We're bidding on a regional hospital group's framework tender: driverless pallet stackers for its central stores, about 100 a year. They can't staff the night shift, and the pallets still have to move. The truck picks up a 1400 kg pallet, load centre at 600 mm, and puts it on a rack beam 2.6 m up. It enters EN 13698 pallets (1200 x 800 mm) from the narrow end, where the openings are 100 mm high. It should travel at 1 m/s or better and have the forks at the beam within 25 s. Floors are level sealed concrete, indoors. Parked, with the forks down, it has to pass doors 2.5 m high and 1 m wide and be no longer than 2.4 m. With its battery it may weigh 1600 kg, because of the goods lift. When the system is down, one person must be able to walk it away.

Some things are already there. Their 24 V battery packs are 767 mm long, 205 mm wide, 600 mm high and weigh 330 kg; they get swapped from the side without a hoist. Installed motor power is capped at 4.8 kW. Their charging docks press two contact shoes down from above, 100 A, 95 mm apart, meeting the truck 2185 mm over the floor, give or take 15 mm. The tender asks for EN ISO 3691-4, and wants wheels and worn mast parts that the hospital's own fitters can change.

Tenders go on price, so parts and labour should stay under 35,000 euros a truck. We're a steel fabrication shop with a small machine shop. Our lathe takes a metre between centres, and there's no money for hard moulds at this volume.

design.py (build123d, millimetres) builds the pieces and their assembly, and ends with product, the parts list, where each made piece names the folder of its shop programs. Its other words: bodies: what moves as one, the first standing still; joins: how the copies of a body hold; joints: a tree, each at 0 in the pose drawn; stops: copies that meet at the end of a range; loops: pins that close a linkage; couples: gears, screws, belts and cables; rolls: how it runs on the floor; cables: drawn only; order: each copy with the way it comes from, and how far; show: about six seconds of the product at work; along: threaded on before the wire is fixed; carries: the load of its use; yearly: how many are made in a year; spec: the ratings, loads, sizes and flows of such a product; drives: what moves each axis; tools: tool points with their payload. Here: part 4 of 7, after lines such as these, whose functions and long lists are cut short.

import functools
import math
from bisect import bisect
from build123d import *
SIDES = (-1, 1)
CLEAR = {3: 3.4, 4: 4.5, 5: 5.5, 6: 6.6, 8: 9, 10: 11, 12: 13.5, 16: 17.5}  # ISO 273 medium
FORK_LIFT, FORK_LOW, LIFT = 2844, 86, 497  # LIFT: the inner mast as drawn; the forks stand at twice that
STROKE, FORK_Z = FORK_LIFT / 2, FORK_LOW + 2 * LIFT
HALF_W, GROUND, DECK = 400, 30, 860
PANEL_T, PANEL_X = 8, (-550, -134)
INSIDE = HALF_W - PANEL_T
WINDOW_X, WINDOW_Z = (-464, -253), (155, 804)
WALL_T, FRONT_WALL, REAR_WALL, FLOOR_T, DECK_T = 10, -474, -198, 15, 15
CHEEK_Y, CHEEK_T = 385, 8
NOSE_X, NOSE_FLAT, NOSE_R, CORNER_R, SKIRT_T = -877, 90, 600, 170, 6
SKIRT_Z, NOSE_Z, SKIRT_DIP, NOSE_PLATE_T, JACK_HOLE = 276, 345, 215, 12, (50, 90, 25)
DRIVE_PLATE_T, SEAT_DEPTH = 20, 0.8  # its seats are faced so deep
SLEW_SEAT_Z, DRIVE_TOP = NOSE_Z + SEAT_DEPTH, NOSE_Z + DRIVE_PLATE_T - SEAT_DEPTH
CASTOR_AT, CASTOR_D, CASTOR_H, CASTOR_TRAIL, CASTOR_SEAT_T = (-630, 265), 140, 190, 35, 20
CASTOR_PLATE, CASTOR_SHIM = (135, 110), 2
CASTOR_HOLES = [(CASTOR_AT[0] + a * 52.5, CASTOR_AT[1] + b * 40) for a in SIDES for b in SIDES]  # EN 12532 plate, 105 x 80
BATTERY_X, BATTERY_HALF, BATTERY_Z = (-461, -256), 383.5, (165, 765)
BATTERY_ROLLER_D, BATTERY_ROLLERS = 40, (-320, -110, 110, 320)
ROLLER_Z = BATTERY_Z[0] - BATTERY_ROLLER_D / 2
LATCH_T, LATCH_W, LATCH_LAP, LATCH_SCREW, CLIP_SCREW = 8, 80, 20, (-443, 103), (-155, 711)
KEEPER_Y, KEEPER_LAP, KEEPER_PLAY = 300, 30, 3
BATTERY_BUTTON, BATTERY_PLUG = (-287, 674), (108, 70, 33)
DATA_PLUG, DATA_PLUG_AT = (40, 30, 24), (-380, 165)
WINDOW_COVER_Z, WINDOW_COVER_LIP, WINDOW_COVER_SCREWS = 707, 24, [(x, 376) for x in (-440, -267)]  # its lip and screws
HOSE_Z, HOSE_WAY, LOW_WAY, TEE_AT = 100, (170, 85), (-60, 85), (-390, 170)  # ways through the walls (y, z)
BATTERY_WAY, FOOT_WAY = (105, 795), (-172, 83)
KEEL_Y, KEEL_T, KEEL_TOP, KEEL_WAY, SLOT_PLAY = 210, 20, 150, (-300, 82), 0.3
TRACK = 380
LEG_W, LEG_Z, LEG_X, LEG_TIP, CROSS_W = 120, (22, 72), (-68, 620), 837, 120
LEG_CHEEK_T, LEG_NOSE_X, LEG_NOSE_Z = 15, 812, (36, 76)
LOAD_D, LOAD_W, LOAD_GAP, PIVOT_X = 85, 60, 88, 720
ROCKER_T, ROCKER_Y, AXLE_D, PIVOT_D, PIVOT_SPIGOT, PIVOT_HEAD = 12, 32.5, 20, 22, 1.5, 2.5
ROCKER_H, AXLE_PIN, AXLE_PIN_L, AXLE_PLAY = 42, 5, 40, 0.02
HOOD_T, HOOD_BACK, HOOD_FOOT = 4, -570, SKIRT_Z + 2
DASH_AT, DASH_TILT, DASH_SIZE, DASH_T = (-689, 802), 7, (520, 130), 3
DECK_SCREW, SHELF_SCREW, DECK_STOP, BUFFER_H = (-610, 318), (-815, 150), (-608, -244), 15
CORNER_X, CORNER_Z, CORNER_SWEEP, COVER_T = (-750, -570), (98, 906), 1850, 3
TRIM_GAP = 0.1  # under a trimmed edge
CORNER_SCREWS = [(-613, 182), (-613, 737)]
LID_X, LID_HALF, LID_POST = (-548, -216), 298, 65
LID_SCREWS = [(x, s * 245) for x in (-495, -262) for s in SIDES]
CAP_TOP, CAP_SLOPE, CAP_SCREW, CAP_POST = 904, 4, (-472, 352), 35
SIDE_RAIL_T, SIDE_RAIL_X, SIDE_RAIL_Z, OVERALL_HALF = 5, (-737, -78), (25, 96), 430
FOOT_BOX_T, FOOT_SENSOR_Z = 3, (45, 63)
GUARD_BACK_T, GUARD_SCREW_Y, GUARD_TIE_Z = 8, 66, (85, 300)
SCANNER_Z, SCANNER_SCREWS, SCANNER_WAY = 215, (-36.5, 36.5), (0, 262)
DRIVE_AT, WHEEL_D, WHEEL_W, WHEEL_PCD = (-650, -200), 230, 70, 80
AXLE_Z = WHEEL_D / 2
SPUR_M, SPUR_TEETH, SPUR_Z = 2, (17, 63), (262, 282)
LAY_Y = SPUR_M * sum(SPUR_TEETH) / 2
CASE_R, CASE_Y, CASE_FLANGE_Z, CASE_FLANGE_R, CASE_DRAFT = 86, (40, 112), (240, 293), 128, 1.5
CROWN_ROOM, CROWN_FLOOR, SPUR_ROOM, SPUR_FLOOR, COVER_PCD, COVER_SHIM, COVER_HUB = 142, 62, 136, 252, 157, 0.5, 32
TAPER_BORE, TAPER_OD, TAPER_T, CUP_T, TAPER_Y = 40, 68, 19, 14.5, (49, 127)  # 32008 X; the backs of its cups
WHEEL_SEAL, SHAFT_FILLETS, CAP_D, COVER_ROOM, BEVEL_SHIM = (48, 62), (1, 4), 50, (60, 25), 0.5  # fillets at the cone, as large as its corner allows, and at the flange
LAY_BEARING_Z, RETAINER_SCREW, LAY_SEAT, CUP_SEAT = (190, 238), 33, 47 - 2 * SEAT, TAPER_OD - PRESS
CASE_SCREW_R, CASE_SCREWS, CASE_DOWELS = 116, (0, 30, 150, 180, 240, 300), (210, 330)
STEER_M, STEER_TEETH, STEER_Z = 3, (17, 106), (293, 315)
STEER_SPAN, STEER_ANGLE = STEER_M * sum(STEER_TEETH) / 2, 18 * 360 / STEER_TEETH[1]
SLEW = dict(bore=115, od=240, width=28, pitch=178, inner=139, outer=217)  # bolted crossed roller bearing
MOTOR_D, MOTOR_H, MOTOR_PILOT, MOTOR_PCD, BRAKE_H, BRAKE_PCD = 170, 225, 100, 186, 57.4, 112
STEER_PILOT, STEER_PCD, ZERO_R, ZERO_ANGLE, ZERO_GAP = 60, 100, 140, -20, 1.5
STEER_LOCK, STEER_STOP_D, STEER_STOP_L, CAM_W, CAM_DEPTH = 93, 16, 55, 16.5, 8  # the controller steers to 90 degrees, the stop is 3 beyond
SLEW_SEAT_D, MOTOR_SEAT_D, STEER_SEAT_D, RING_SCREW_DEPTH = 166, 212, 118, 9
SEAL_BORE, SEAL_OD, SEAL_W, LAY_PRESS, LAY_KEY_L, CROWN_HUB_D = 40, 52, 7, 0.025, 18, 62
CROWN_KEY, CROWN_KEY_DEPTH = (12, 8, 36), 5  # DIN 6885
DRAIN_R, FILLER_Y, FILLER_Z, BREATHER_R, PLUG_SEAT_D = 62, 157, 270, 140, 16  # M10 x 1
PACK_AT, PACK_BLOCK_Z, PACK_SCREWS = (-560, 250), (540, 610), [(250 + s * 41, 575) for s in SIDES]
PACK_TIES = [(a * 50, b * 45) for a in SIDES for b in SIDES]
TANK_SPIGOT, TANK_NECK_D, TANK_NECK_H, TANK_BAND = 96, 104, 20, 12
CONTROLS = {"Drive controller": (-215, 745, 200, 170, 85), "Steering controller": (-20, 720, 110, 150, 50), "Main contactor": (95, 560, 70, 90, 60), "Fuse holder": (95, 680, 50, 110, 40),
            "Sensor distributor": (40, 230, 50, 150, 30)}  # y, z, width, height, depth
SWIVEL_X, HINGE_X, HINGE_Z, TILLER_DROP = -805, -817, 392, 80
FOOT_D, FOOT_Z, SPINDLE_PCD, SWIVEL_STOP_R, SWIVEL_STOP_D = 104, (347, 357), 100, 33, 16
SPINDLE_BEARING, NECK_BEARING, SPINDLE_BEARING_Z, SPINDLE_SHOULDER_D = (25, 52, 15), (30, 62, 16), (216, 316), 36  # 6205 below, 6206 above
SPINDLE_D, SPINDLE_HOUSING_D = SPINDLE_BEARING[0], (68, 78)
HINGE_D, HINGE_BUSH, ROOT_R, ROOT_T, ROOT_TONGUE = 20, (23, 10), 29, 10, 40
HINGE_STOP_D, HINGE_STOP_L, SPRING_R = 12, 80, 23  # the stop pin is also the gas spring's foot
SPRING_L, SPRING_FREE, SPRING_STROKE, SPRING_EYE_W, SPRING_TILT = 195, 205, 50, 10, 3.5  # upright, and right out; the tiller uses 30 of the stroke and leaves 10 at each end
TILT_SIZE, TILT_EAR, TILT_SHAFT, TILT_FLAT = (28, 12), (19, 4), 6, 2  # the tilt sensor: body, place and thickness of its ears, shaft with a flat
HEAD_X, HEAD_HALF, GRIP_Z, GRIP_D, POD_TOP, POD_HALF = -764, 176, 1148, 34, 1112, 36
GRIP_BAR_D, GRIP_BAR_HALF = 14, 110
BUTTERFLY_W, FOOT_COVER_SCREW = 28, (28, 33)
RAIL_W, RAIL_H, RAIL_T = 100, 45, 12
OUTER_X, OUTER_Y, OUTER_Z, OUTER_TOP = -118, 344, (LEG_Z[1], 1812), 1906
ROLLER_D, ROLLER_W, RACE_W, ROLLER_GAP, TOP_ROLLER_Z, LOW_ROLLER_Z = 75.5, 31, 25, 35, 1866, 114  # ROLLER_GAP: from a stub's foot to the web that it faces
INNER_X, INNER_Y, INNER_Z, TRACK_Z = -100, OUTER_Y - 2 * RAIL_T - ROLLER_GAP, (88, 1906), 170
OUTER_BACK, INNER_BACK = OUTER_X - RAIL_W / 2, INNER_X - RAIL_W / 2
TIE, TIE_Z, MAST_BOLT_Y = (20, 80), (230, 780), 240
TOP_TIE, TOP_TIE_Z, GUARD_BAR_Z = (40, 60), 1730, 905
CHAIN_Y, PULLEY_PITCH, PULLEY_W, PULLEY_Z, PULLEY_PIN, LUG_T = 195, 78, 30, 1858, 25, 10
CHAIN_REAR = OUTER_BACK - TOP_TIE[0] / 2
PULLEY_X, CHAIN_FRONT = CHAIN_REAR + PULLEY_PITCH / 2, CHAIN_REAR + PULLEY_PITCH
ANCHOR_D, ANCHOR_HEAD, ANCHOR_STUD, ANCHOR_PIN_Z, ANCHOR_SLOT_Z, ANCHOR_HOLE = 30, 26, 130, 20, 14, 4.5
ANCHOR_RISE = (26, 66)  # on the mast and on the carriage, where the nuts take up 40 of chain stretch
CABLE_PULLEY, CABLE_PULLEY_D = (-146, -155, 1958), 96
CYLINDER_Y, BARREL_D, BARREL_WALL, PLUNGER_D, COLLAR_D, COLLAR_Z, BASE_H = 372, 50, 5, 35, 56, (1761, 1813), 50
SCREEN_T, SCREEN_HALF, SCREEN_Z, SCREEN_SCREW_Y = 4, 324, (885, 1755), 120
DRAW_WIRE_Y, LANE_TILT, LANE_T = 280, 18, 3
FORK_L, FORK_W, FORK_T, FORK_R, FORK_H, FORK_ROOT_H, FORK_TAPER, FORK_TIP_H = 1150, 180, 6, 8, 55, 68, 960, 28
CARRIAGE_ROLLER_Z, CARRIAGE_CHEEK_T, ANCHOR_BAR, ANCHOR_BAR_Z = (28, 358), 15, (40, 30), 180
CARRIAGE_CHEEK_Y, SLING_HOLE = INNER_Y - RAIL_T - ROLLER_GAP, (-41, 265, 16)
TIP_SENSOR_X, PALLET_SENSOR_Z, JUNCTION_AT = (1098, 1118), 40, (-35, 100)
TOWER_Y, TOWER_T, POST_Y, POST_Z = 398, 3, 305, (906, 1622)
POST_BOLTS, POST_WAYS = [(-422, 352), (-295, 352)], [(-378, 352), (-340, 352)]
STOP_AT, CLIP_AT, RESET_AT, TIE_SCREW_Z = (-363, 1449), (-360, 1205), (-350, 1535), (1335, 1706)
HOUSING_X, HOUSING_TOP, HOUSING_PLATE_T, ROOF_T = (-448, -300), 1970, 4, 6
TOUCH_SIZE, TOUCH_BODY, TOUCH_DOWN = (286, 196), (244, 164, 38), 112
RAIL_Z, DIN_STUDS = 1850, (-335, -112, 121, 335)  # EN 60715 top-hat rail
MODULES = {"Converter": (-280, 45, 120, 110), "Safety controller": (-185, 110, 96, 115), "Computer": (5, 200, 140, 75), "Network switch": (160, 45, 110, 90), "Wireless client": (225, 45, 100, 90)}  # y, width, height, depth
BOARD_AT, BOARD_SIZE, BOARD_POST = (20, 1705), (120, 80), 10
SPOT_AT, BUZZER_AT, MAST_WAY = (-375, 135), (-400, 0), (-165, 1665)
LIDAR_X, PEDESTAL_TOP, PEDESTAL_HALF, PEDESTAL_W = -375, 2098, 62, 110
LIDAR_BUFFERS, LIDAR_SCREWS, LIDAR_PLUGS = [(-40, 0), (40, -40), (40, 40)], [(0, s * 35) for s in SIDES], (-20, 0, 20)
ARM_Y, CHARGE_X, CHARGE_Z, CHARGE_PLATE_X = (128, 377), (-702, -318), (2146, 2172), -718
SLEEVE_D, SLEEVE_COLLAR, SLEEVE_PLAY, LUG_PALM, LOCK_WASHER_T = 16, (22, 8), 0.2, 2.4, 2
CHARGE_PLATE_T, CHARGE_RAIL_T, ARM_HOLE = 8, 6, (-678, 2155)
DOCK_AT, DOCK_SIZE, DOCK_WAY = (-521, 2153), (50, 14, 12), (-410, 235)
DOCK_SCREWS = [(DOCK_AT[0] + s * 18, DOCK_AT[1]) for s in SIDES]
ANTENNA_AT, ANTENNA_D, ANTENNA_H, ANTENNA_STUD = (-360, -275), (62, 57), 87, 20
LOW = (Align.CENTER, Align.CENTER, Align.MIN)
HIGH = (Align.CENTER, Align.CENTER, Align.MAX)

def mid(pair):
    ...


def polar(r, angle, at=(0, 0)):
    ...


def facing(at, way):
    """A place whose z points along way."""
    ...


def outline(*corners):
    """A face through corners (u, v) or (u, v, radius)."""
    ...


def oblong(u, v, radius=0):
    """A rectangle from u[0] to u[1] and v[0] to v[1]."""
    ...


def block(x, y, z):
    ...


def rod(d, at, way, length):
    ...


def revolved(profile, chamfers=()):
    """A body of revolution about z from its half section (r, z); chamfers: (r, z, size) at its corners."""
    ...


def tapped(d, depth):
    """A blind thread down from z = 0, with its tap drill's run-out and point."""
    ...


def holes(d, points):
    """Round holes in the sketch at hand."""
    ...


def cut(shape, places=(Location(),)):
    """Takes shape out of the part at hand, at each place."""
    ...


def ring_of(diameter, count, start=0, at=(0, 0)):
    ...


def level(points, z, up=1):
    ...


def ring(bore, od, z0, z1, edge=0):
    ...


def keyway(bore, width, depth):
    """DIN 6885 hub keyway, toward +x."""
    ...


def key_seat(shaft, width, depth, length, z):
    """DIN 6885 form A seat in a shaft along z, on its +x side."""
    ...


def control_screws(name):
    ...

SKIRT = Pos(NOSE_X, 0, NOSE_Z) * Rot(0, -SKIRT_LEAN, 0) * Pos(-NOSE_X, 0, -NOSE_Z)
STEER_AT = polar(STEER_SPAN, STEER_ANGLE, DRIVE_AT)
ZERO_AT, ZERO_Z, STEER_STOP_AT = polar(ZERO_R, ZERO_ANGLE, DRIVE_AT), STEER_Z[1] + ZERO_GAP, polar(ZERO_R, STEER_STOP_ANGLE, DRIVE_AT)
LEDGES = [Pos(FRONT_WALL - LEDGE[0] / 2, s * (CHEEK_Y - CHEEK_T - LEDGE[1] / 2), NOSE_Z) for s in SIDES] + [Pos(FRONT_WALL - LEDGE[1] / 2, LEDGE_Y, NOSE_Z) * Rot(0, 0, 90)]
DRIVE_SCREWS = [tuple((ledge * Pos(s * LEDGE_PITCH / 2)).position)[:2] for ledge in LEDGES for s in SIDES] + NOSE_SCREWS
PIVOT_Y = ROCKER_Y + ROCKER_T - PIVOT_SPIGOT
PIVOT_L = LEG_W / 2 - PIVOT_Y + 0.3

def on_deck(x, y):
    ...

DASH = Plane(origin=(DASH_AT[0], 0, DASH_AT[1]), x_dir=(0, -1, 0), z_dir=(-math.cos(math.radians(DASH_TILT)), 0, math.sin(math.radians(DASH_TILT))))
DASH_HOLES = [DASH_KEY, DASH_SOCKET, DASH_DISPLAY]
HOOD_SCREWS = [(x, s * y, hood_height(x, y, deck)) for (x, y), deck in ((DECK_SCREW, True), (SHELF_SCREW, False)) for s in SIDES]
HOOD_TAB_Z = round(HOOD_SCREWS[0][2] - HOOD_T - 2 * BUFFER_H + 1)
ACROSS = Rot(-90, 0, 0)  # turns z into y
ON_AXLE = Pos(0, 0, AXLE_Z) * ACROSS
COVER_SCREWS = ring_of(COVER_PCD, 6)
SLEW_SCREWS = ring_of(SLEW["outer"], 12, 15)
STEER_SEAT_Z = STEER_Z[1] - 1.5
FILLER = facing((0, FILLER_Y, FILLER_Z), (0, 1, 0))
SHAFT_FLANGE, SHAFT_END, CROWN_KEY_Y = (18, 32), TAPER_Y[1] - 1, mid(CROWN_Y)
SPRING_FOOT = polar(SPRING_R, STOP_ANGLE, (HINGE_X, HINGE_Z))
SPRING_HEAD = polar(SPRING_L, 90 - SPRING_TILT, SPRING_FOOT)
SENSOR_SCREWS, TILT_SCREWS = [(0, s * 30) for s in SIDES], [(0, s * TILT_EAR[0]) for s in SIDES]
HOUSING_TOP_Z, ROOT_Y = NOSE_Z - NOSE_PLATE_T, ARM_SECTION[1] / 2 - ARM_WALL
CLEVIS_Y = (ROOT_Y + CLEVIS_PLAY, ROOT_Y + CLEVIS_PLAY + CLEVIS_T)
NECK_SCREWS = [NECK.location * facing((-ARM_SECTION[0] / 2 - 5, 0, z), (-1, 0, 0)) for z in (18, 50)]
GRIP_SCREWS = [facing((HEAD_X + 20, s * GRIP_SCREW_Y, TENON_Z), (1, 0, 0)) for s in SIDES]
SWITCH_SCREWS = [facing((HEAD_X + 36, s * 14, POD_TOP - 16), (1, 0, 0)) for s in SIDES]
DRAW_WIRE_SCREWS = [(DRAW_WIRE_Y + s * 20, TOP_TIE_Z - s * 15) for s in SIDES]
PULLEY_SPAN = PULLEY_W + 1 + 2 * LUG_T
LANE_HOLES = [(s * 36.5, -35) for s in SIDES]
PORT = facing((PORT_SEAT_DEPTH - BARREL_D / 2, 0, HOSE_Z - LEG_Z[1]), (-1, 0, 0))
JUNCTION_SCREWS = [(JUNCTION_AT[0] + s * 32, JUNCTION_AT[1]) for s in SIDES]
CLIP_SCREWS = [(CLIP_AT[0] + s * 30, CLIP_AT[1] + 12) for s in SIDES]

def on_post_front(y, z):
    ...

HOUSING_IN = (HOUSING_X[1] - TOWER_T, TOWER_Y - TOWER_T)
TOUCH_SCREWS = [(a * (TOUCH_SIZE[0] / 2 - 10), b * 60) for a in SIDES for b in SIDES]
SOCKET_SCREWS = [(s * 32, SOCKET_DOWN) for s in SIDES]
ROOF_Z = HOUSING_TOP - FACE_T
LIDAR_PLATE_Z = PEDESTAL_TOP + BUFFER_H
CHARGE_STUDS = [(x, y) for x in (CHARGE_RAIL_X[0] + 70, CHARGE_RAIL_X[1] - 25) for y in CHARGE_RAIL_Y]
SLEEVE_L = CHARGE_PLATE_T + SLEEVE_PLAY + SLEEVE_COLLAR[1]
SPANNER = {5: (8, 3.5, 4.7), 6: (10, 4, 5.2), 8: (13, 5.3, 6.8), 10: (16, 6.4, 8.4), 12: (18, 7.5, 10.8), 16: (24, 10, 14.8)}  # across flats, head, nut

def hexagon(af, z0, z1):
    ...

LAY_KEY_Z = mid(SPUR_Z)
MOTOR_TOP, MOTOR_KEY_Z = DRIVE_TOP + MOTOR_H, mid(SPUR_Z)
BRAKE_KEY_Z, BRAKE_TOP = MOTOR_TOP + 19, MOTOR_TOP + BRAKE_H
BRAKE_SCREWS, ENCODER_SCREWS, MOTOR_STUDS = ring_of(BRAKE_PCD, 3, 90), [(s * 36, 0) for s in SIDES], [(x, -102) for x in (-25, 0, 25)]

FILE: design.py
def make_brake_body():
    with BuildPart() as part:
        add(revolved([(19, 0), (64, 0), (64, 9), (62, 9), (62, 25), (64, 25), (64, BRAKE_H), (19, BRAKE_H), (19, 18.1), (48.5, 18.1), (48.5, 8.9), (19, 8.9)]))
        cut(rod(6.4, (0, 0, 0), (0, 0, 1), BRAKE_H), [Pos(*p) for p in BRAKE_SCREWS])
        cut(tapped(4, 8), level(ENCODER_SCREWS, BRAKE_H))
    return part.part


def make_brake_rotor():
    with BuildPart() as part:
        add(revolved([(10, 9), (48, 9), (48, 18), (17, 18), (17, 29), (10, 29)]))
        extrude(keyway(20, 6, 2.8), 30, mode=Mode.SUBTRACT)
    return part.part


HUB_SCREW_Z = 5


def sensor_hub(bore, od, length):
    with BuildPart() as part:
        add(ring(bore + 0.02, od, 0, length))
        cut(rod(4, (0, 0, HUB_SCREW_Z), (1, 0, 0), od))
    return part.part


def make_motor_encoder():
    with BuildPart() as part:
        add(revolved([(15.2, 0), (42, 0), (42, 4), (29, 4), (29, 30), (15.2, 30)]))
        cut(rod(CLEAR[4], (0, 0, 0), (0, 0, 1), 4), [Pos(*p) for p in ENCODER_SCREWS])
    return part.part


def make_steering_motor():
    with BuildPart() as part:
        add(revolved([(10.1, -6), (STEER_PILOT / 2, -6), (STEER_PILOT / 2, 0), (58, 0), (58, 12), (41, 12), (41, 95), (38, 95), (38, 215), (26, 215), (26, 240), (0, 240), (0, 50.2), (15.1, 50.2), (15.1, 9.8), (10.1, 9.8)]))
        cut(rod(CLEAR[8], (0, 0, 0), (0, 0, 1), 12), [Pos(*p) for p in ring_of(STEER_PCD, 4, 45)])
    return part.part


STEER_KEY_Z = mid(STEER_Z) + 2


def make_steering_shaft():
    low, high, z = STEER_Z[0] + 1, STEER_Z[1] + 3, DRIVE_TOP
    with BuildPart() as part:
        add(revolved([(0, low - 4), (10, low - 4), (10, low - 1.3), (9.5, low - 1.3), (9.5, low), (10, low), (10, high), (13, high), (13, z - 7), (10, z - 7), (10, z + 10), (15, z + 10), (15, z + 50), (0, z + 50)]))
        cut(key_seat(20, 6, 3.5, 20, STEER_KEY_Z))
    return part.part


def make_castor_plate():
    with BuildPart() as part:
        add(block(*[(-v / 2, v / 2) for v in CASTOR_PLATE], (CASTOR_H - 8, CASTOR_H)))
        add(revolved([(0, CASTOR_H - 8), (20, CASTOR_H - 8), (20, CASTOR_H - 20), (28, CASTOR_H - 20), (28, CASTOR_H - 26), (0, CASTOR_H - 26)]))
        cut(rod(CLEAR[10], (0, 0, CASTOR_H - 8), (0, 0, 1), 8), [Pos(x - CASTOR_AT[0], y - CASTOR_AT[1]) for x, y in CASTOR_HOLES])
    return part.part


def make_castor_fork():
    h, z = CASTOR_H, CASTOR_D / 2
    with BuildPart() as part:
        add(revolved([(20.1, h - 8.1), (44, h - 8.1), (44, h - 36), (0, h - 36), (0, h - 26.1), (28.1, h - 26.1), (28.1, h - 19.9), (20.1, h - 19.9)]))
        for s in SIDES:
            extrude(Plane.XZ.offset(-s * 30) * outline((-28, h - 30), (28, h - 30), (CASTOR_TRAIL + 20, z - 20, 14), (CASTOR_TRAIL - 20, z - 20, 14)), 4, both=True)
        add(rod(20, (CASTOR_TRAIL, -36, z), (0, 1, 0), 72))
    return part.part


def control(name):
    """A unit on its base plate; z stands off the wall."""
    y0, z0, width, height, depth = CONTROLS[name]
    with BuildPart() as part:
        Box(width, height, 8, align=LOW)
        Box(width - 32 if width > 100 else width - 4, height if width > 100 else height - 34, depth, align=LOW)
        fillet(part.edges().group_by(Axis.Z)[-1], 4)
        cut(rod(CLEAR[6], (0, 0, 0), (0, 0, 1), 8), [Pos(y0 - y, z - z0) for y, z in control_screws(name)])
    return part.part


def make_pump_block():
    with BuildPart() as part:
        add(block((PACK_AT[0] - 70, FRONT_WALL), (PACK_AT[1] - 55, PACK_AT[1] + 55), PACK_BLOCK_Z))
        add(rod(36, (PACK_AT[0] - 70, PACK_AT[1], mid(PACK_BLOCK_Z)), (-1, 0, 0), 55))
        add(rod(22, (PACK_AT[0] - 35, PACK_AT[1] - 55, mid(PACK_BLOCK_Z)), (0, -1, 0), 15))
        add(rod(TANK_SPIGOT, (*PACK_AT, PACK_BLOCK_Z[0]), (0, 0, -1), TANK_NECK_H))
        cut(tapped(8, 20), at(Pos(*PACK_AT), PACK_TIES, PACK_BLOCK_Z[1]))
        cut(tapped(10, 18), [facing((FRONT_WALL, y, z), (1, 0, 0)) for y, z in PACK_SCREWS])
    return part.part


def make_pump_motor():
    with BuildPart() as part:
        add(revolved([(0, 0), (55, 0), (55, 15), (57, 15), (57, 190), (50, 205), (0, 205)]))
        add([rod(10, (s * 20, -50, 160), (0, -1, 0), 22) for s in SIDES])
        extrude(oblong((-62, 62), (-55, 55), 8), 10)
        cut(rod(CLEAR[8], (0, 0, 0), (0, 0, 1), 10), [Pos(*p) for p in PACK_TIES])
    return part.part


def make_oil_tank():
    """Its neck goes over the pump block's spigot and O-ring."""
    with BuildPart() as tank:
        with Locations((0, 0, -TANK_NECK_H)):
            Box(160, 170, 150, align=HIGH)
        fillet(tank.edges(), 18)
        Cylinder(TANK_NECK_D / 2, TANK_NECK_H, align=HIGH)
        add(rod(24, (0, 69, -TANK_NECK_H - 6), (0, 0, 1), 22))
        Cylinder(TANK_SPIGOT / 2, TANK_NECK_H + 2, align=HIGH, mode=Mode.SUBTRACT)
    return tank.part


def make_tank_clamp():
    r = TANK_NECK_D / 2
    with BuildPart() as clamp:
        add(ring(TANK_NECK_D, TANK_NECK_D + 1.6, -TANK_BAND / 2, TANK_BAND / 2))
        add(block((-r - 11, -r - 0.2), (-10, 10), (-TANK_BAND / 2, TANK_BAND / 2)))
        add(rod(8, (-r - 6, -10, 0), (0, -1, 0), 9))
    return clamp.part


def make_hose_tee():
    with BuildPart() as part:
        add(block((-12, 50), (-18, 18), (0, 8)))
        add(block((14, 50), (-18, 18), (0, 58)))
        cut(rod(CLEAR[8], (0, 0, 0), (0, 0, 1), 8))
    return part.part


def make_burst_valve():
    with BuildPart() as part:
        add(rod(19, (0, 0, 0), (0, 0, 1), 3))
        add(hexagon(17, 3, 24))
        add(rod(12, (0, 0, 0), (0, 0, -1), 12))
        cut(rod(6, (0, 0, -12), (0, 0, 1), 36))
    return part.part


def make_battery():
    with BuildPart() as part:
        add(block(BATTERY_X, (-BATTERY_HALF, BATTERY_HALF), BATTERY_Z))
        fillet(part.edges().filter_by(Axis.Z), 5)
        x, top = mid(BATTERY_X), BATTERY_Z[1]
        with BuildSketch(Plane.XZ.offset(BATTERY_HALF)):
            add(outline((x - 86, top), (x - 52, top - 66, 12), (x + 52, top - 66, 12), (x + 86, top)))
        extrude(amount=-5, mode=Mode.SUBTRACT)
        cut(rod(14, (x, -BATTERY_HALF, top - 52), (0, 1, 0), 20))
    return part.part


def make_battery_plug():
    with BuildPart() as part:
        Box(*BATTERY_PLUG, align=LOW)
        fillet(part.edges().filter_by(Axis.X), 3)
    return part.part


def make_battery_roller():  # its tube turns on the spindle in ball bearings; drawn as one
    half = (WINDOW_X[1] - WINDOW_X[0]) / 2
    with BuildPart() as part:
        add(revolved([(0, -half), (8, -half), (8, 4 - half), (BATTERY_ROLLER_D / 2, 4 - half), (BATTERY_ROLLER_D / 2, half - 4), (8, half - 4), (8, half), (0, half)]))
        cut(tapped(8, 15), [facing((0, 0, s * half), (0, 0, s)) for s in SIDES])
    return part.part

def stand_off(d, od, height, stud, hexagonal=False):
    """Male below z = 0, tapped from the top."""
    with BuildPart() as part:
        add(hexagon(od, 0, height) if hexagonal else rod(od, (0, 0, 0), (0, 0, 1), height))
        add(rod(d, (0, 0, 0), (0, 0, -1), stud))
        cut(rod(d, (0, 0, height), (0, 0, -1), min(height - 2, 13)))
    return part.part


def tie_mount(d, points, height=10):
    with BuildPart() as part:
        Box(abs(points[0][0] - points[-1][0]) + 14, 14, height, align=HIGH)
        cut(rod(d, (0, 0, 0), (0, 0, -1), height), [Pos(*p) for p in points])
    return part.part


def panel_unit(head, depth=42):
    """A device for a 22 mm hole; head: its half section over the panel."""
    return revolved([(0, -depth), (10.5, -depth), (10.5, -16), (11, -16), (11, 0), *head])


def make_key_switch():
    with BuildPart() as part:
        add(panel_unit([(15, 0), (14, 12), (0, 12)]))
        with BuildSketch(Plane.XZ):
            add(outline((-4, 12), (4, 12), (12, 22, 4), (12, 38, 6), (-12, 38, 6), (-12, 22, 4)))
        extrude(amount=2, both=True)
    return part.part


def make_dash_display():
    with BuildPart() as part:
        add(panel_unit([(0, 0)], 30))
        extrude(oblong((-48, 48), (-36, 36), 10), 10, taper=8)
    return part.part


def make_panel_nut():
    with BuildPart() as part:
        add(hexagon(27, -5, 0))
        cut(rod(22, (0, 0, 0), (0, 0, -1), 5))
    return part.part


def make_scanner_body():
    """Hangs upside down; its back on x = 0, its screws on z = 0."""
    with BuildPart() as part:
        extrude(Plane.XY.offset(-68) * outline((0, -51), (105, -51, 42), (105, 51, 42), (0, 51)), 90)
        cut(tapped(5, 10), [facing((0, y, 0), (-1, 0, 0)) for y in SCANNER_SCREWS])
    return part.part


def make_scanner_optics():
    return revolved([(0, 0), (47, 0), (47, -8), (44, -8), (34, -52), (36, -52), (36, -60), (0, -60)])


def make_foot_sensor():
    depth = OVERALL_HALF - HALF_W - SIDE_RAIL_T - FOOT_BOX_T
    with BuildPart() as part:
        Box(40, 42, depth - 2, align=HIGH)
        cut(tapped(4, 8), level([(0, z - mid(FOOT_SENSOR_Z)) for z in FOOT_SENSOR_Z], 0))
    return part.part


def make_tip_sensor():
    with BuildPart() as part:
        add(block((TIP_SENSOR_X[0] - 12, TIP_SENSOR_X[1] + 14), (-8, 8), (-FORK_T - 20, -FORK_T)))
        cut(tapped(4, 8), level([(x, 0) for x in TIP_SENSOR_X], -FORK_T))
    return part.part


def cable_bush(hole, length):
    r, bore = (hole + 0.08) / 2, hole / 2 - 1.6
    return revolved([(bore, -length), (r, -length), (r, 0), (r + 2, 0), (r + 2, 1.5), (bore, 1.5)], [(r, -length, 0.5), (r + 2, 1.5, 0.8)])


def make_cable_gland():
    with BuildPart() as part:
        add(revolved([(0, -15), (10, -15), (10, 0), (10.6, 0), (10.6, 10), (12, 10), (12, 21), (9, 27), (0, 27)], [(10, -15, 0.7)]))
        add([hexagon(25, *z) for z in ((0, 6.5), (10, 19))])
        cut(rod(13, (0, 0, -15), (0, 0, 1), 42))
    return part.part


LUG_TUBE, LUG_END = 10.6, 31


def make_cable_lug():
    with BuildPart() as part:
        extrude(outline((-8, -8, 7.9), (9, -8), (16, -4), (16, 4), (9, 8), (-8, 8, 7.9)), LUG_PALM)
        add(rod(LUG_TUBE, (14, 0, LUG_TUBE / 2 + 0.1), (1, 0, 0), LUG_END - 14))
        cut(rod(8.2, (16, 0, LUG_TUBE / 2 + 0.1), (1, 0, 0), LUG_END - 16))
        cut(rod(8.4, (0, 0, 0), (0, 0, 1), LUG_PALM))
    return part.part


def make_rod_seal():
    """A U-cup; its lips are drawn free, into the plunger and the groove."""
    r, groove = PLUNGER_D / 2, 21.5
    return revolved([(r - 0.35, 0), (r + 1.5, 0), (r + 2, 2), (groove - 1.5, 0), (groove + 0.3, 0), (groove + 0.3, 4), (groove, 6), (r, 6), (r - 0.35, 4)])


def thin_nut(d, flats):
    with BuildPart() as part:
        add(hexagon(flats, 0, 4))
        cut(rod(d, (0, 0, 0), (0, 0, 1), 4))
    return part.part


def make_junction_box():
    with BuildPart() as part:
        Box(78, 30, 6, align=LOW)
        Box(50, 30, 28, align=LOW)
        cut(rod(CLEAR[5], (0, 0, 0), (0, 0, 1), 6), [Pos(y - JUNCTION_AT[0], 0) for y, _ in JUNCTION_SCREWS])
    return part.part


def make_draw_wire_encoder():
    x = OUTER_BACK - TOP_TIE[0]
    with BuildPart() as part:
        add(block((x - 50, x), (DRAW_WIRE_Y - 30, DRAW_WIRE_Y + 32), (TOP_TIE_Z - 70, TOP_TIE_Z + 28)))
        fillet(part.edges().filter_by(Axis.X), 4)
        add(block((x - 38, x - 12), (DRAW_WIRE_Y - 12, DRAW_WIRE_Y + 14), (TOP_TIE_Z, TOP_TIE_Z + 62)))
        add(rod(36, (x - 50, DRAW_WIRE_Y, TOP_TIE_Z - 42), (-1, 0, 0), 26))
        cut(rod(CLEAR[6], (x, 0, 0), (-1, 0, 0), 50), [Pos(0, y, z) for y, z in DRAW_WIRE_SCREWS])
    return part.part


def make_lane_scanner():
    with BuildPart() as part:
        extrude(oblong((-55, 55), (-68, 50), 8), 40)
        chamfer(part.edges().group_by(Axis.Z)[-1], 4)
        cut(tapped(5, 10), level(LANE_HOLES, 0, -1))
    return part.part


def make_switch_case():
    """The tiller head's switch unit."""
    with BuildPart() as part:
        with BuildSketch(Plane.XZ):
            add(outline((HEAD_X - 41, POD_TOP), (HEAD_X + 36, POD_TOP), (HEAD_X + 44, 1186, 25), (HEAD_X - 2, 1214), (HEAD_X - 8, 1176), (HEAD_X - 44, 1170)))
        extrude(amount=POD_HALF, both=True)
        add(block((HEAD_X - 25, HEAD_X + 25), (-24, 24), (POD_TOP - 30, POD_TOP)))
        for s in SIDES:  # rockers for lifting and lowering
            extrude(Plane.XZ.offset(s * 17) * outline((HEAD_X + 4, 1205), (HEAD_X + 30, 1189), (HEAD_X + 31, 1203, 2), (HEAD_X + 19, 1204), (HEAD_X + 9, 1213, 2)), 11, both=True)
        cut(rod(GRIP_BAR_D + 0.2, (HEAD_X, -POD_HALF, GRIP_Z), (0, 1, 0), 2 * POD_HALF))
        cut(tapped(4, 10), [place * Pos(0, 0, -11) for place in SWITCH_SCREWS])
    return part.part


def make_belly_button():
    with BuildPart() as part:
        with BuildSketch(Plane.XZ):
            add(outline((HEAD_X - 44, 1170), (HEAD_X - 8, 1176), (HEAD_X - 2, 1214), (HEAD_X - 6, 1222, 4), (HEAD_X - 52, 1212, 22), (HEAD_X - 52, 1174, 3)))
        extrude(amount=POD_HALF, both=True)
    return part.part


def make_butterfly():
    with BuildPart() as part:
        with BuildSketch(Plane.XZ):
            add(outline((-26, -34, 22), (24, -34, 22), (32, 44, 14), (-28, 30, 22)))
        extrude(amount=BUTTERFLY_W / 2, both=True)
        fillet([e for f in part.faces().filter_by(Axis.Y) for e in f.edges()], 7)
        cut(rod(GRIP_BAR_D + 0.2, (0, -BUTTERFLY_W / 2, 0), (0, 1, 0), BUTTERFLY_W))
    return part.part


SPRING_MOUTH = SPRING_L - 104  # of its tube
SPRING_PISTON = SPRING_MOUTH + 15 + SPRING_FREE - SPRING_L


def make_gas_spring_rod():
    with BuildPart() as part:
        add(ACROSS * ring(HINGE_STOP_D + 0.1, 21, -SPRING_EYE_W / 2, SPRING_EYE_W / 2))
        add(rod(10, (0, 0, 8), (0, 0, 1), SPRING_PISTON - 8))
        add(rod(17.8, (0, 0, SPRING_PISTON), (0, 0, 1), 8))
    return part.part


def make_gas_spring_tube():
    guide = SPRING_PISTON - SPRING_FREE + SPRING_L
    floor = guide + 8 + SPRING_STROKE
    with BuildPart() as part:
        add(revolved([(5.05, SPRING_MOUTH), (11, SPRING_MOUTH), (11, SPRING_L - 14), (4, SPRING_L - 14), (4, SPRING_L - 6), (0, SPRING_L - 6), (0, floor), (9, floor), (9, guide), (5.05, guide)]))
        add(Pos(0, 0, SPRING_L) * ACROSS * ring(8.1, 17, -SPRING_EYE_W / 2, SPRING_EYE_W / 2))
    return part.part


def make_angle_sensor():
    with BuildPart() as part:
        add(revolved([(19, 0), (SPINDLE_HOUSING_D[0] / 2, 0), (SPINDLE_HOUSING_D[0] / 2, -22), (16.2, -22), (16.2, -4), (19, -4)]))
        cut(rod(CLEAR[3], (0, 0, 0), (0, 0, -1), 22), [Pos(*p) for p in SENSOR_SCREWS])
    return part.part


def make_tilt_sensor():
    """On the near clevis plate's outer face, round the hinge pin's end."""
    (d, height), (reach, t) = TILT_SIZE, TILT_EAR
    with BuildPart() as part:
        with BuildSketch():
            SlotCenterToCenter(2 * reach, 10, rotation=90)
            holes(CLEAR[3], TILT_SCREWS)
        extrude(amount=t)
        Cylinder(d / 2, height, align=LOW)
        cut(revolved([(0, 0), (6.1, 0), (6.1, 3.9), (8.1, 3.9), (8.1, 8.1), (6.1, 8.1), (6.1, height), (0, height)]))
    return part.part


def make_tilt_sensor_hub():
    with BuildPart() as part:
        add(revolved([(0, 1), (6, 1), (6, 4), (8, 4), (8, 8), (6, 8), (6, TILT_SIZE[1]), (0, TILT_SIZE[1])]))
        with BuildSketch():
            Circle(TILT_SHAFT / 2)
            add(oblong((TILT_FLAT, TILT_SHAFT), (-TILT_SHAFT, TILT_SHAFT)), mode=Mode.SUBTRACT)
        extrude(amount=TILT_SIZE[1], mode=Mode.SUBTRACT)
    return part.part


def make_din_rail():
    with BuildPart() as part:
        with BuildSketch(Plane.XZ):
            add(outline((0, -13.5), (0, 13.5), (-6.5, 13.5), (-6.5, 17.5), (-7.5, 17.5), (-7.5, 12.5), (-1, 12.5), (-1, -12.5), (-7.5, -12.5), (-7.5, -17.5), (-6.5, -17.5), (-6.5, -13.5)))
        extrude(amount=DIN_STUDS[-1] + 15, both=True)
        cut(rod(CLEAR[5], (0, 0, 0), (-1, 0, 0), 1), [Pos(0, y) for y in DIN_STUDS])
    return part.part


def module(name):
    _, width, height, depth = MODULES[name]
    with BuildPart() as part:
        add(block((-4 - depth, -4), (-width / 2, width / 2), (-height / 2, height / 2)))
        chamfer(part.edges().group_by(Axis.X)[0].filter_by(Axis.Y), 12)
        cut(block((-7.5, 0), (-width, width), (-13.6, 13.6)))
        cut(block((-7.5, -6.5), (-width, width), (-17.5, 17.5)))
    return part.part


def make_touchscreen():
    with BuildPart() as part:
        extrude(oblong(*[(-v / 2, v / 2) for v in TOUCH_SIZE], 5), 9)
        Box(*TOUCH_BODY, align=HIGH)
        cut(block((-109.2, 109.2), (-67.2, 67.2), (7, 9)))
        cut(rod(4, (0, 0, 0), (0, 0, 1), 7), [Pos(*p) for p in TOUCH_SCREWS])
    return part.part


def make_service_socket():
    with BuildPart() as part:
        extrude(oblong((-42, 42), (-12, 12), 4), 38)
        cut(tapped(4, 8), level([(u, 0) for u, _ in SOCKET_SCREWS], 0, -1))
    return part.part


SPOT = Pos(0, 0, -82) * Rot(0, 108, 0)


def make_spot_lamp():
    with BuildPart() as part:
        for z, k in ((-34, 0.55), (-18, 0.88), (8, 1), (28, 1)):
            with BuildSketch(Plane(SPOT * Pos(0, 0, z))):
                Ellipse(44 * k, 70 * k)
        loft()
        for y in (s * y for s in SIDES for y in (12, 26, 40, 54)):  # cooling ribs
            cut(block((-50, 50), (y - 3.5, y + 3.5), (-40, -22 + abs(y) ** 2 / 130)), [SPOT])
        add(block((-12, 12), (-22, 22), (-48, -8)))
        add(rod(26, (0, 0, 0), (0, 0, -1), 8))
        cut(tapped(8, 14))
    return part.part


def make_spot_lens():
    with BuildPart() as part:
        with BuildSketch(Plane(SPOT * Pos(0, 0, 28))):
            Ellipse(36, 62)
        extrude(amount=2)
        with BuildSketch(Plane(SPOT * Pos(0, 0, 30))):
            with Locations(*[(0, s * 28) for s in SIDES]):
                Circle(26)
        extrude(amount=4, taper=40)
    return part.part


def make_document_clip():
    with BuildPart() as part:
        add(block((-52, 52), (-16, 20), (0, 2)))
        with BuildSketch(Plane.YZ):
            add(outline((-16, 2), (2, 2), (4, 12), (22, 22, 1), (19, 25, 1), (-2, 17, 6)))
        extrude(amount=22, both=True)
        add(rod(7, (-50, -12, 4), (1, 0, 0), 100))
        cut(rod(CLEAR[3], (0, 0, 0), (0, 0, 1), 2), [Pos(x - CLIP_AT[0], z - CLIP_AT[1]) for x, z in CLIP_SCREWS])
    return part.part


def make_antenna():
    foot, top = [d / 2 for d in ANTENNA_D]
    with BuildPart() as part:
        add(panel_unit([(foot, 0), (foot, 10), (foot - 1, 11), (top, ANTENNA_H), (0, ANTENNA_H)], ANTENNA_STUD))
        fillet(part.edges().group_by(Axis.Z)[-1], 8)
    return part.part


def make_dock_sensor():
    with BuildPart() as part:
        Box(*DOCK_SIZE, align=LOW)
        fillet(part.edges().filter_by(Axis.Z), 2)
        cut(rod(CLEAR[3], (0, 0, 0), (0, 0, 1), DOCK_SIZE[2]), [Pos(x - DOCK_AT[0], 0) for x, _ in DOCK_SCREWS])
    return part.part


def make_lidar_base():
    with BuildPart() as part:
        extrude(oblong((-53, 53), (-53, 53), 30), 42)
        chamfer(part.edges().group_by(Axis.Z)[-1], 3)
        add([rod(15, (x, -50, 20), (0, -1, 0), 23) for x in LIDAR_PLUGS])  # M12 plugs
        cut(tapped(5, 10), level(LIDAR_SCREWS, 0, -1))
    return part.part


# ---------------------------------------------------------------- where each copy stands
UP, CARRIAGE, DRIVE, SWIVEL = Pos(0, 0, LIFT), Pos(0, 0, FORK_Z), Pos(*DRIVE_AT), Pos(SWIVEL_X, 0)
HERE, HALF_TURN, KEYED, LENGTHWISE = [Location()], Rot(0, 0, 180), Rot(0, 0, -90), Rot(0, 90, 0)
AXLE, LAY, MOTOR = DRIVE * ON_AXLE, DRIVE * Pos(0, LAY_Y) * KEYED, DRIVE * KEYED
STEER = Pos(*STEER_AT) * Rot(0, 0, STEER_ANGLE)
LEGS = [s * TRACK / 2 for s in SIDES]
LOAD_WHEELS = [Pos(PIVOT_X + a * LOAD_GAP / 2, y, LOAD_D / 2) * ACROSS for y in LEGS for a in SIDES]
ROCKER_PIVOTS = [facing((PIVOT_X, y + s * PIVOT_Y, LOAD_D / 2), (0, s, 0)) for y in LEGS for s in SIDES]
STUBS = ([facing((INNER_X, s * (OUTER_Y - RAIL_T), TOP_ROLLER_Z), (0, -s, 0)) for s in SIDES] + [UP * facing((OUTER_X, s * (INNER_Y + RAIL_T), LOW_ROLLER_Z), (0, s, 0)) for s in SIDES]
         + [CARRIAGE * facing((INNER_X, s * CARRIAGE_CHEEK_Y, z), (0, s, 0)) for s in SIDES for z in CARRIAGE_ROLLER_Z])
PULLEYS = [UP * facing((PULLEY_X, s * CHAIN_Y, PULLEY_Z), (0, s, 0)) for s in SIDES]
NUT_H = SPANNER[16][2]
ANCHOR_SEATS = [(Pos(CHAIN_REAR, s * CHAIN_Y, TOP_TIE_Z), TOP_TIE[1] / 2) for s in SIDES] + [(CARRIAGE * Pos(CHAIN_FRONT, s * CHAIN_Y, ANCHOR_BAR_Z), ANCHOR_BAR[1] / 2) for s in SIDES]
ANCHORS = [seat * Pos(0, 0, half + ANCHOR_RISE[k // 2]) for k, (seat, half) in enumerate(ANCHOR_SEATS)]
ANCHOR_PINS = [place * Pos(0, -ANCHOR_D / 2, ANCHOR_PIN_Z) * ACROSS for place in ANCHORS]
CYLINDERS = [Pos(OUTER_X, s * CYLINDER_Y) for s in SIDES]
PORTS = [place * Pos(0, 0, LEG_Z[1]) * PORT for place in CYLINDERS]
SCANNERS = [Pos(NOSE_X - GUARD_BACK_T, 0, SCANNER_Z) * HALF_TURN, Pos(OUTER_BACK, 0, SCANNER_Z)]
SPOTS = [Pos(SPOT_AT[0], s * SPOT_AT[1], POST_Z[1]) * Rot(0, 0, 90 + 90 * s) for s in SIDES]
LIDAR, SCREEN_X = Pos(LIDAR_X, 0, LIDAR_PLATE_Z + 6), OUTER_BACK - TOP_TIE[0]
BOARD = Plane(origin=(HOUSING_IN[0] - BOARD_POST, *BOARD_AT), x_dir=(0, -1, 0), z_dir=(-1, 0, 0)).location
HINGE, DASH_TOP = Pos(HINGE_X, 0, HINGE_Z), DASH.offset(DASH_T).location
TILT = Plane(origin=(HINGE_X, -CLEVIS_Y[1], HINGE_Z), x_dir=(1, 0, 0), z_dir=(0, -1, 0)).location
SENSOR_HUBS = [MOTOR * Pos(0, 0, BRAKE_TOP + 40) * Rot(180, 0, 0), SWIVEL * Pos(0, 0, SPINDLE_BEARING_Z[0] - 32)]
RAIL_FOOT = CHARGE_Z[1] + CHARGE_PLATE_T
CONTACTS = [Pos(*p, RAIL_FOOT - SLEEVE_L) * Rot(180, 0, 0) for p in CHARGE_STUDS]  # the rear pair takes the cables
CABLE_WHEEL = UP * Pos(*CABLE_PULLEY) * ACROSS
PLUG_SEATS = [AXLE * Pos(0, DRAIN_R, CASE_Y[1] + 8), DRIVE * FILLER, DRIVE * Pos(0, BREATHER_R, STEER_Z[1])]


def both(x, y, z):
    return [Pos(x, s * y, z) for s in SIDES]


def outward(y, *points):
    """On both sides at (x, z), with z pointing out of the truck and y up."""
    return [Pos(x, s * y, z) * Rot(0, 0, 90 + 90 * s) * Rot(90, 0, 0) for s in SIDES for x, z in points]


def inward(y, x, z):
    return [facing((x, s * y, z), (0, -s, 0)) for s in SIDES]


def along_x(x, points, way):
    return [facing((x, y, z), (way, 0, 0)) for y, z in points]


def on_wall(y, z):
    return Plane(origin=(FRONT_WALL, y, z), x_dir=(0, -1, 0), z_dir=(-1, 0, 0)).location


def lifted(places, z):
    return [place * Pos(0, 0, z) for place in places]


def flipped(places, z=0):
    return [place * Pos(0, 0, z) * Rot(180, 0, 0) for place in places]


def at(frame, points, z=0):
    return [frame * Pos(u, v, z) for u, v in points]


COVER_SEATS = [Pos(*p) for p in HOOD_SCREWS] + both(*CAP_SCREW, CAP_TOP - (CAP_SCREW[0] - PANEL_X[0]) * math.tan(math.radians(CAP_SLOPE)))
STOPS = outward(TOWER_Y, STOP_AT)
PANEL_SEATS = [(on_deck(*DECK_STOP) * Pos(0, 0, 1.5), HOOD_T + 1.5), *[(DASH.location * Pos(*p, t), t + HOOD_T) for p, t in zip(DASH_HOLES, (1.5, 1.5, DASH_T))], *[(place, TOWER_T) for place in STOPS],
               (on_post_front(*RESET_AT), TOWER_T), (facing((*BUZZER_AT, POST_Z[1]), (0, 0, -1)), HOUSING_PLATE_T), (Pos(*ANTENNA_AT, ROOF_Z), ROOF_T)]

SCREEN_SEATS = along_x(SCREEN_X - SCREEN_T, [(s * y, z) for s in SIDES for y, z in ((SCREEN_SCREW_Y, TOP_TIE_Z), (MAST_BOLT_Y + 20, GUARD_BAR_Z))], -1)
CORNER_SEATS, LID_SEATS = outward(CHEEK_Y + TRIM_GAP + COVER_T, *CORNER_SCREWS), level(LID_SCREWS, DECK + LID_POST + COVER_T)
PLACES = {
    "Floor plate": [Pos(0, 0, GROUND)], "Front wall": [Pos(FRONT_WALL, 0)], "Rear wall": [Pos(REAR_WALL, 0)], "Roller rail": [Pos(WINDOW_X[1], 0)], "Keel": both(0, KEEL_Y, 0),
    "Side panel": both(0, HALF_W - PANEL_T / 2, 0), "Deck plate": [Pos(0, 0, DECK - DECK_T)], "Cheek plate": both(0, CHEEK_Y - CHEEK_T / 2, 0), "Skirt": [SKIRT],
    "Nose plate": [Pos(0, 0, NOSE_Z - NOSE_PLATE_T)], "Drive plate": [Pos(0, 0, NOSE_Z)], "Drive ledge": LEDGES, "Drive plate screw": level(DRIVE_SCREWS, NOSE_Z + DRIVE_PLATE_T),
    "Castor seat": [Pos(0, 0, CASTOR_H + CASTOR_SHIM)], "Castor shim": [Pos(*CASTOR_AT, CASTOR_H)],
    "Hood tab": [Pos(DECK_SCREW[0], s * DECK_SCREW[1], HOOD_TAB_Z) * Rot(0, 0, 90 - 90 * s) for s in SIDES],
    "Cross member": [Pos(LEG_X[0] - CROSS_W / 2, 0, LEG_Z[1])], "Leg": both(mid(LEG_X), TRACK / 2, mid(LEG_Z)),
    "Leg cheek": [Pos(PIVOT_X, y + s * (LEG_W - LEG_CHEEK_T) / 2, LOAD_D / 2) for y in LEGS for s in SIDES], "Leg nose": both((LEG_NOSE_X + LEG_TIP) / 2, TRACK / 2, mid(LEG_NOSE_Z)),
    "Rocker": [Pos(PIVOT_X, y + s * (ROCKER_Y + ROCKER_T / 2), LOAD_D / 2) * Rot(0, 0, 90 + 90 * s) for y in LEGS for s in SIDES], "Rocker pivot": ROCKER_PIVOTS, "Pivot screw": lifted(ROCKER_PIVOTS, PIVOT_L + PIVOT_HEAD),
    "Pivot bush": lifted(ROCKER_PIVOTS, LEG_W / 2 - LEG_CHEEK_T - PIVOT_Y),
    **dict.fromkeys(("Wheel axle", "Load wheel hub", "Load wheel core", "Load tyre"), LOAD_WHEELS),
    "Axle pin": [Pos(PIVOT_X + a * LOAD_GAP / 2, y + s * (ROCKER_Y + ROCKER_T / 2), (LOAD_D + AXLE_PIN_L) / 2) for y in LEGS for s in SIDES for a in SIDES],
    "Castor plate": [Pos(*CASTOR_AT)], "Castor fork": [Pos(*CASTOR_AT)], "Castor wheel": [Pos(CASTOR_AT[0] + CASTOR_TRAIL, CASTOR_AT[1], CASTOR_D / 2) * ACROSS], "Castor bolt": level(CASTOR_HOLES, CASTOR_H - 8, -1),
    "Battery roller": along_x(mid(WINDOW_X), [(y, ROLLER_Z) for y in BATTERY_ROLLERS], 1),
    "Roller bolt": [p for x, way in ((FRONT_WALL, -1), (WINDOW_X[1] + WALL_T, 1)) for p in along_x(x, [(y, ROLLER_Z) for y in BATTERY_ROLLERS], way)],
    "Battery": HERE, "Battery button": outward(BATTERY_HALF, BATTERY_BUTTON)[:1], "Battery keeper": both(0, KEEPER_Y, 0),
    "Battery plug": [Pos(mid(BATTERY_X), BATTERY_WAY[0] - 8, BATTERY_Z[1])], "Charge plug": [Pos(mid([x for x, _ in POST_WAYS]), POST_WAYS[0][1], BATTERY_Z[1])],
    "Data plug": [Pos(*DATA_PLUG_AT, BATTERY_Z[1])], "Window cover": HERE, "Window cover screw": level(WINDOW_COVER_SCREWS, DECK - DECK_T - COVER_T, -1),
    "Battery latch": both(LATCH_SCREW[0], INSIDE - LATCH_T / 2, LATCH_SCREW[1]), "Latch screw": outward(HALF_W, LATCH_SCREW),
    "Hose mount": outward(INSIDE, CLIP_SCREW), "Hose mount screw": outward(HALF_W, CLIP_SCREW),
    # drive unit
    "Gear case": [DRIVE], "Case cover": [AXLE], "Cover screw": at(AXLE, COVER_SCREWS, CASE_Y[1] + 8), "Wheel shaft": [AXLE], "Wheel seal": lifted([AXLE], TAPER_Y[0] - SEAL_W), "Shaft seal": lifted([DRIVE], STEER_SEAT_Z - SEAL_W),
    "Cover shim": lifted([AXLE], CASE_Y[1]), "Plug ring": PLUG_SEATS, "Oil plug": lifted(PLUG_SEATS[:2], 1), "Breather": lifted(PLUG_SEATS[2:], 1),
    **dict.fromkeys(("Taper cup", "Taper cone"), lifted([AXLE], TAPER_Y[0]) + flipped([AXLE], TAPER_Y[1])), "Crown wheel": lifted([AXLE], LAY_Y), "Crown key": [AXLE * Pos(TAPER_BORE / 2 - CROWN_KEY_DEPTH, 0, CROWN_KEY_Y) * LENGTHWISE],
    "Crown shim": lifted([AXLE], TAPER_Y[0] + TAPER_T), "Pinion shim": lifted([LAY], LAY_BEARING_Z[0] - BEVEL_SHIM) + lifted([LAY], SPUR_FLOOR),
    "Shaft cap": lifted([AXLE], TAPER_Y[1]), "Cap screw": lifted([AXLE], TAPER_Y[1] + 8), "Drive wheel centre": [AXLE], "Drive tyre": [AXLE], "Wheel bolt": flipped(at(AXLE, ring_of(WHEEL_PCD, 5), SHAFT_FLANGE[0] - 12)),
    "Bevel pinion": lifted([LAY], AXLE_Z), **dict.fromkeys(("Pinion inner ring", "Pinion outer ring"), lifted([LAY], LAY_BEARING_Z[0])),
    **dict.fromkeys(("Lay inner ring", "Lay outer ring"), lifted([LAY], LAY_BEARING_Z[1])), **dict.fromkeys(("Bearing spacer", "Outer spacer"), lifted([LAY], LAY_BEARING_Z[0] + 14)),
    "Gear spacer": lifted([LAY], SPUR_FLOOR + BEVEL_SHIM), "Lay gear": [LAY], "Lay key": [LAY * Pos(6.5, 0, LAY_KEY_Z) * LENGTHWISE], "Short key": [MOTOR * Pos(6.5, 0, BRAKE_KEY_Z) * LENGTHWISE], "Gear circlip": lifted([LAY], SPUR_Z[1]) + lifted([STEER], STEER_Z[0] - 0.2),
    "Bearing retainer": [DRIVE * Pos(0, LAY_Y, SPUR_FLOOR)], "Retainer screw": at(DRIVE, [(s * RETAINER_SCREW, LAY_Y) for s in SIDES], SPUR_FLOOR + 3),
    "Steering gear": [DRIVE], "Case dowel": at(DRIVE, [polar(CASE_SCREW_R, a) for a in CASE_DOWELS], STEER_Z[0] - 12), "Case screw": flipped(at(DRIVE, [polar(CASE_SCREW_R, a) for a in CASE_SCREWS], CASE_FLANGE_Z[0])),
    **dict.fromkeys(("Slewing outer ring", "Slewing inner ring"), lifted([DRIVE], STEER_Z[1])), "Slewing shim": lifted([DRIVE], STEER_Z[1] + SLEW["width"]), "Centring ring": lifted([DRIVE], SLEW_SEAT_Z),
    "Outer ring screw": at(DRIVE, SLEW_SCREWS, STEER_Z[1] + SLEW["width"] - 8.6), "Inner ring screw": at(DRIVE, ring_of(SLEW["inner"], 12), DRIVE_TOP - RING_SCREW_DEPTH),
    "Motor stator": [DRIVE], "Motor rotor": [MOTOR], "Motor pinion": [MOTOR], "Pinion key": [MOTOR * Pos(5, 0, MOTOR_KEY_Z) * LENGTHWISE], "Pinion circlip": lifted([MOTOR], SPUR_Z[0] - 3),
    "Motor screw": at(DRIVE, ring_of(MOTOR_PCD, 4, 45), DRIVE_TOP + 12) + level(ring_of(STEER_PCD, 4, 45, STEER_AT), DRIVE_TOP + 12),
    "Brake body": lifted([DRIVE], MOTOR_TOP), "Brake rotor": lifted([MOTOR], MOTOR_TOP), "Brake screw": at(DRIVE, BRAKE_SCREWS, BRAKE_TOP),
    "Motor encoder": lifted([DRIVE], BRAKE_TOP), "Encoder hub": SENSOR_HUBS[:1], "Encoder screw": at(DRIVE, ENCODER_SCREWS, BRAKE_TOP + 4),
    "Steering motor": [Pos(*STEER_AT, DRIVE_TOP)], "Steering shaft": [STEER], "Steering pinion": [STEER], "Steering key": [STEER * Pos(6.5, 0, STEER_KEY_Z) * LENGTHWISE], "Zero switch": level([ZERO_AT], ZERO_Z),

    "Zero switch nut": level([ZERO_AT], NOSE_Z + DRIVE_PLATE_T), "Steering stop": level([STEER_STOP_AT], STEER_Z[1] - CAM_DEPTH + 2),
    # hydraulics and power electrics
    "Pump block": HERE, "Pump motor": [Pos(*PACK_AT, PACK_BLOCK_Z[1])], "Oil tank": [Pos(*PACK_AT, PACK_BLOCK_Z[0])], "Tank clamp": [Pos(*PACK_AT, PACK_BLOCK_Z[0] - TANK_NECK_H / 2)],
    "Pack tie": at(Pos(*PACK_AT), PACK_TIES, PACK_BLOCK_Z[1] + 10), "Pump screw": along_x(FRONT_WALL + WALL_T, PACK_SCREWS, 1),
    "Hose tee": [Pos(*TEE_AT, GROUND + FLOOR_T)], "Tee screw": [Pos(*TEE_AT, GROUND + FLOOR_T + 8)],
    **{name: [on_wall(*size[:2])] for name, size in CONTROLS.items()}, "Controller screw": along_x(FRONT_WALL - 8, [p for name in CONTROLS for p in control_screws(name)], -1),
    # tiller
    "Spindle housing": [SWIVEL], "Spindle": [SWIVEL], **dict.fromkeys(("Spindle inner ring", "Spindle outer ring"), lifted([SWIVEL], SPINDLE_BEARING_Z[0])),
    **dict.fromkeys(("Neck inner ring", "Neck outer ring"), lifted([SWIVEL], SPINDLE_BEARING_Z[1])),
    "Large circlip": lifted([SWIVEL], SPINDLE_BEARING_Z[0] - 1.2) + lifted(PULLEYS, PULLEY_SPAN / 2 + 0.3), "Housing screw": flipped(at(SWIVEL, ring_of(SPINDLE_PCD, 4, 45), HOUSING_TOP_Z - 8)),
    "Swivel stop": [SWIVEL * Pos(SWIVEL_STOP_R, 0, FOOT_Z[1] - 22)], "Angle sensor": lifted([SWIVEL], SPINDLE_BEARING_Z[0]), "Angle sensor hub": SENSOR_HUBS[1:], "Hub screw": [hub * facing((r + 5, 0, HUB_SCREW_Z), (1, 0, 0)) for hub, r in zip(SENSOR_HUBS, (10, SPINDLE_D / 2))],
    "Angle sensor screw": flipped(at(SWIVEL, SENSOR_SCREWS, SPINDLE_BEARING_Z[0] - 22)),
    "Clevis plate": both(HINGE_X, mid(CLEVIS_Y), HINGE_Z), "Hinge bush": outward(CLEVIS_Y[0], (HINGE_X, HINGE_Z)), "Hinge pin": [HINGE * ACROSS], "Arm root": both(HINGE_X, ROOT_Y - ROOT_T / 2, HINGE_Z),
    "Tiller arm": HERE, "Hinge stop": [Pos(SPRING_FOOT[0], -HINGE_STOP_L / 2, SPRING_FOOT[1]) * ACROSS], "Eye spacer": outward(SPRING_EYE_W / 2 + 0.2, SPRING_FOOT), "Spring pin": [Pos(SPRING_HEAD[0], -30, SPRING_HEAD[1]) * ACROSS],
    **dict.fromkeys(("Gas spring rod", "Gas spring tube"), [Pos(SPRING_FOOT[0], 0, SPRING_FOOT[1]) * Rot(0, SPRING_TILT, 0)]),
    "Tiller head": HERE, "Tiller grip": [Pos(2 * HEAD_X, 0) * Rot(0, 0, 180), Pos()], "Grip screw": GRIP_SCREWS, "Neck screw": NECK_SCREWS, "Rivet nut": lifted(NECK_SCREWS, -5), "Switch case": HERE, "Belly button": HERE, "Butterfly": both(HEAD_X, POD_HALF + BUTTERFLY_W / 2, GRIP_Z), "Switch screw": SWITCH_SCREWS,
    "Grip bar": [Pos(HEAD_X, 0, GRIP_Z) * ACROSS], "Tilt sensor": [TILT], "Tilt sensor hub": [TILT], "Tilt sensor screw": at(TILT, TILT_SCREWS, TILT_EAR[1]),
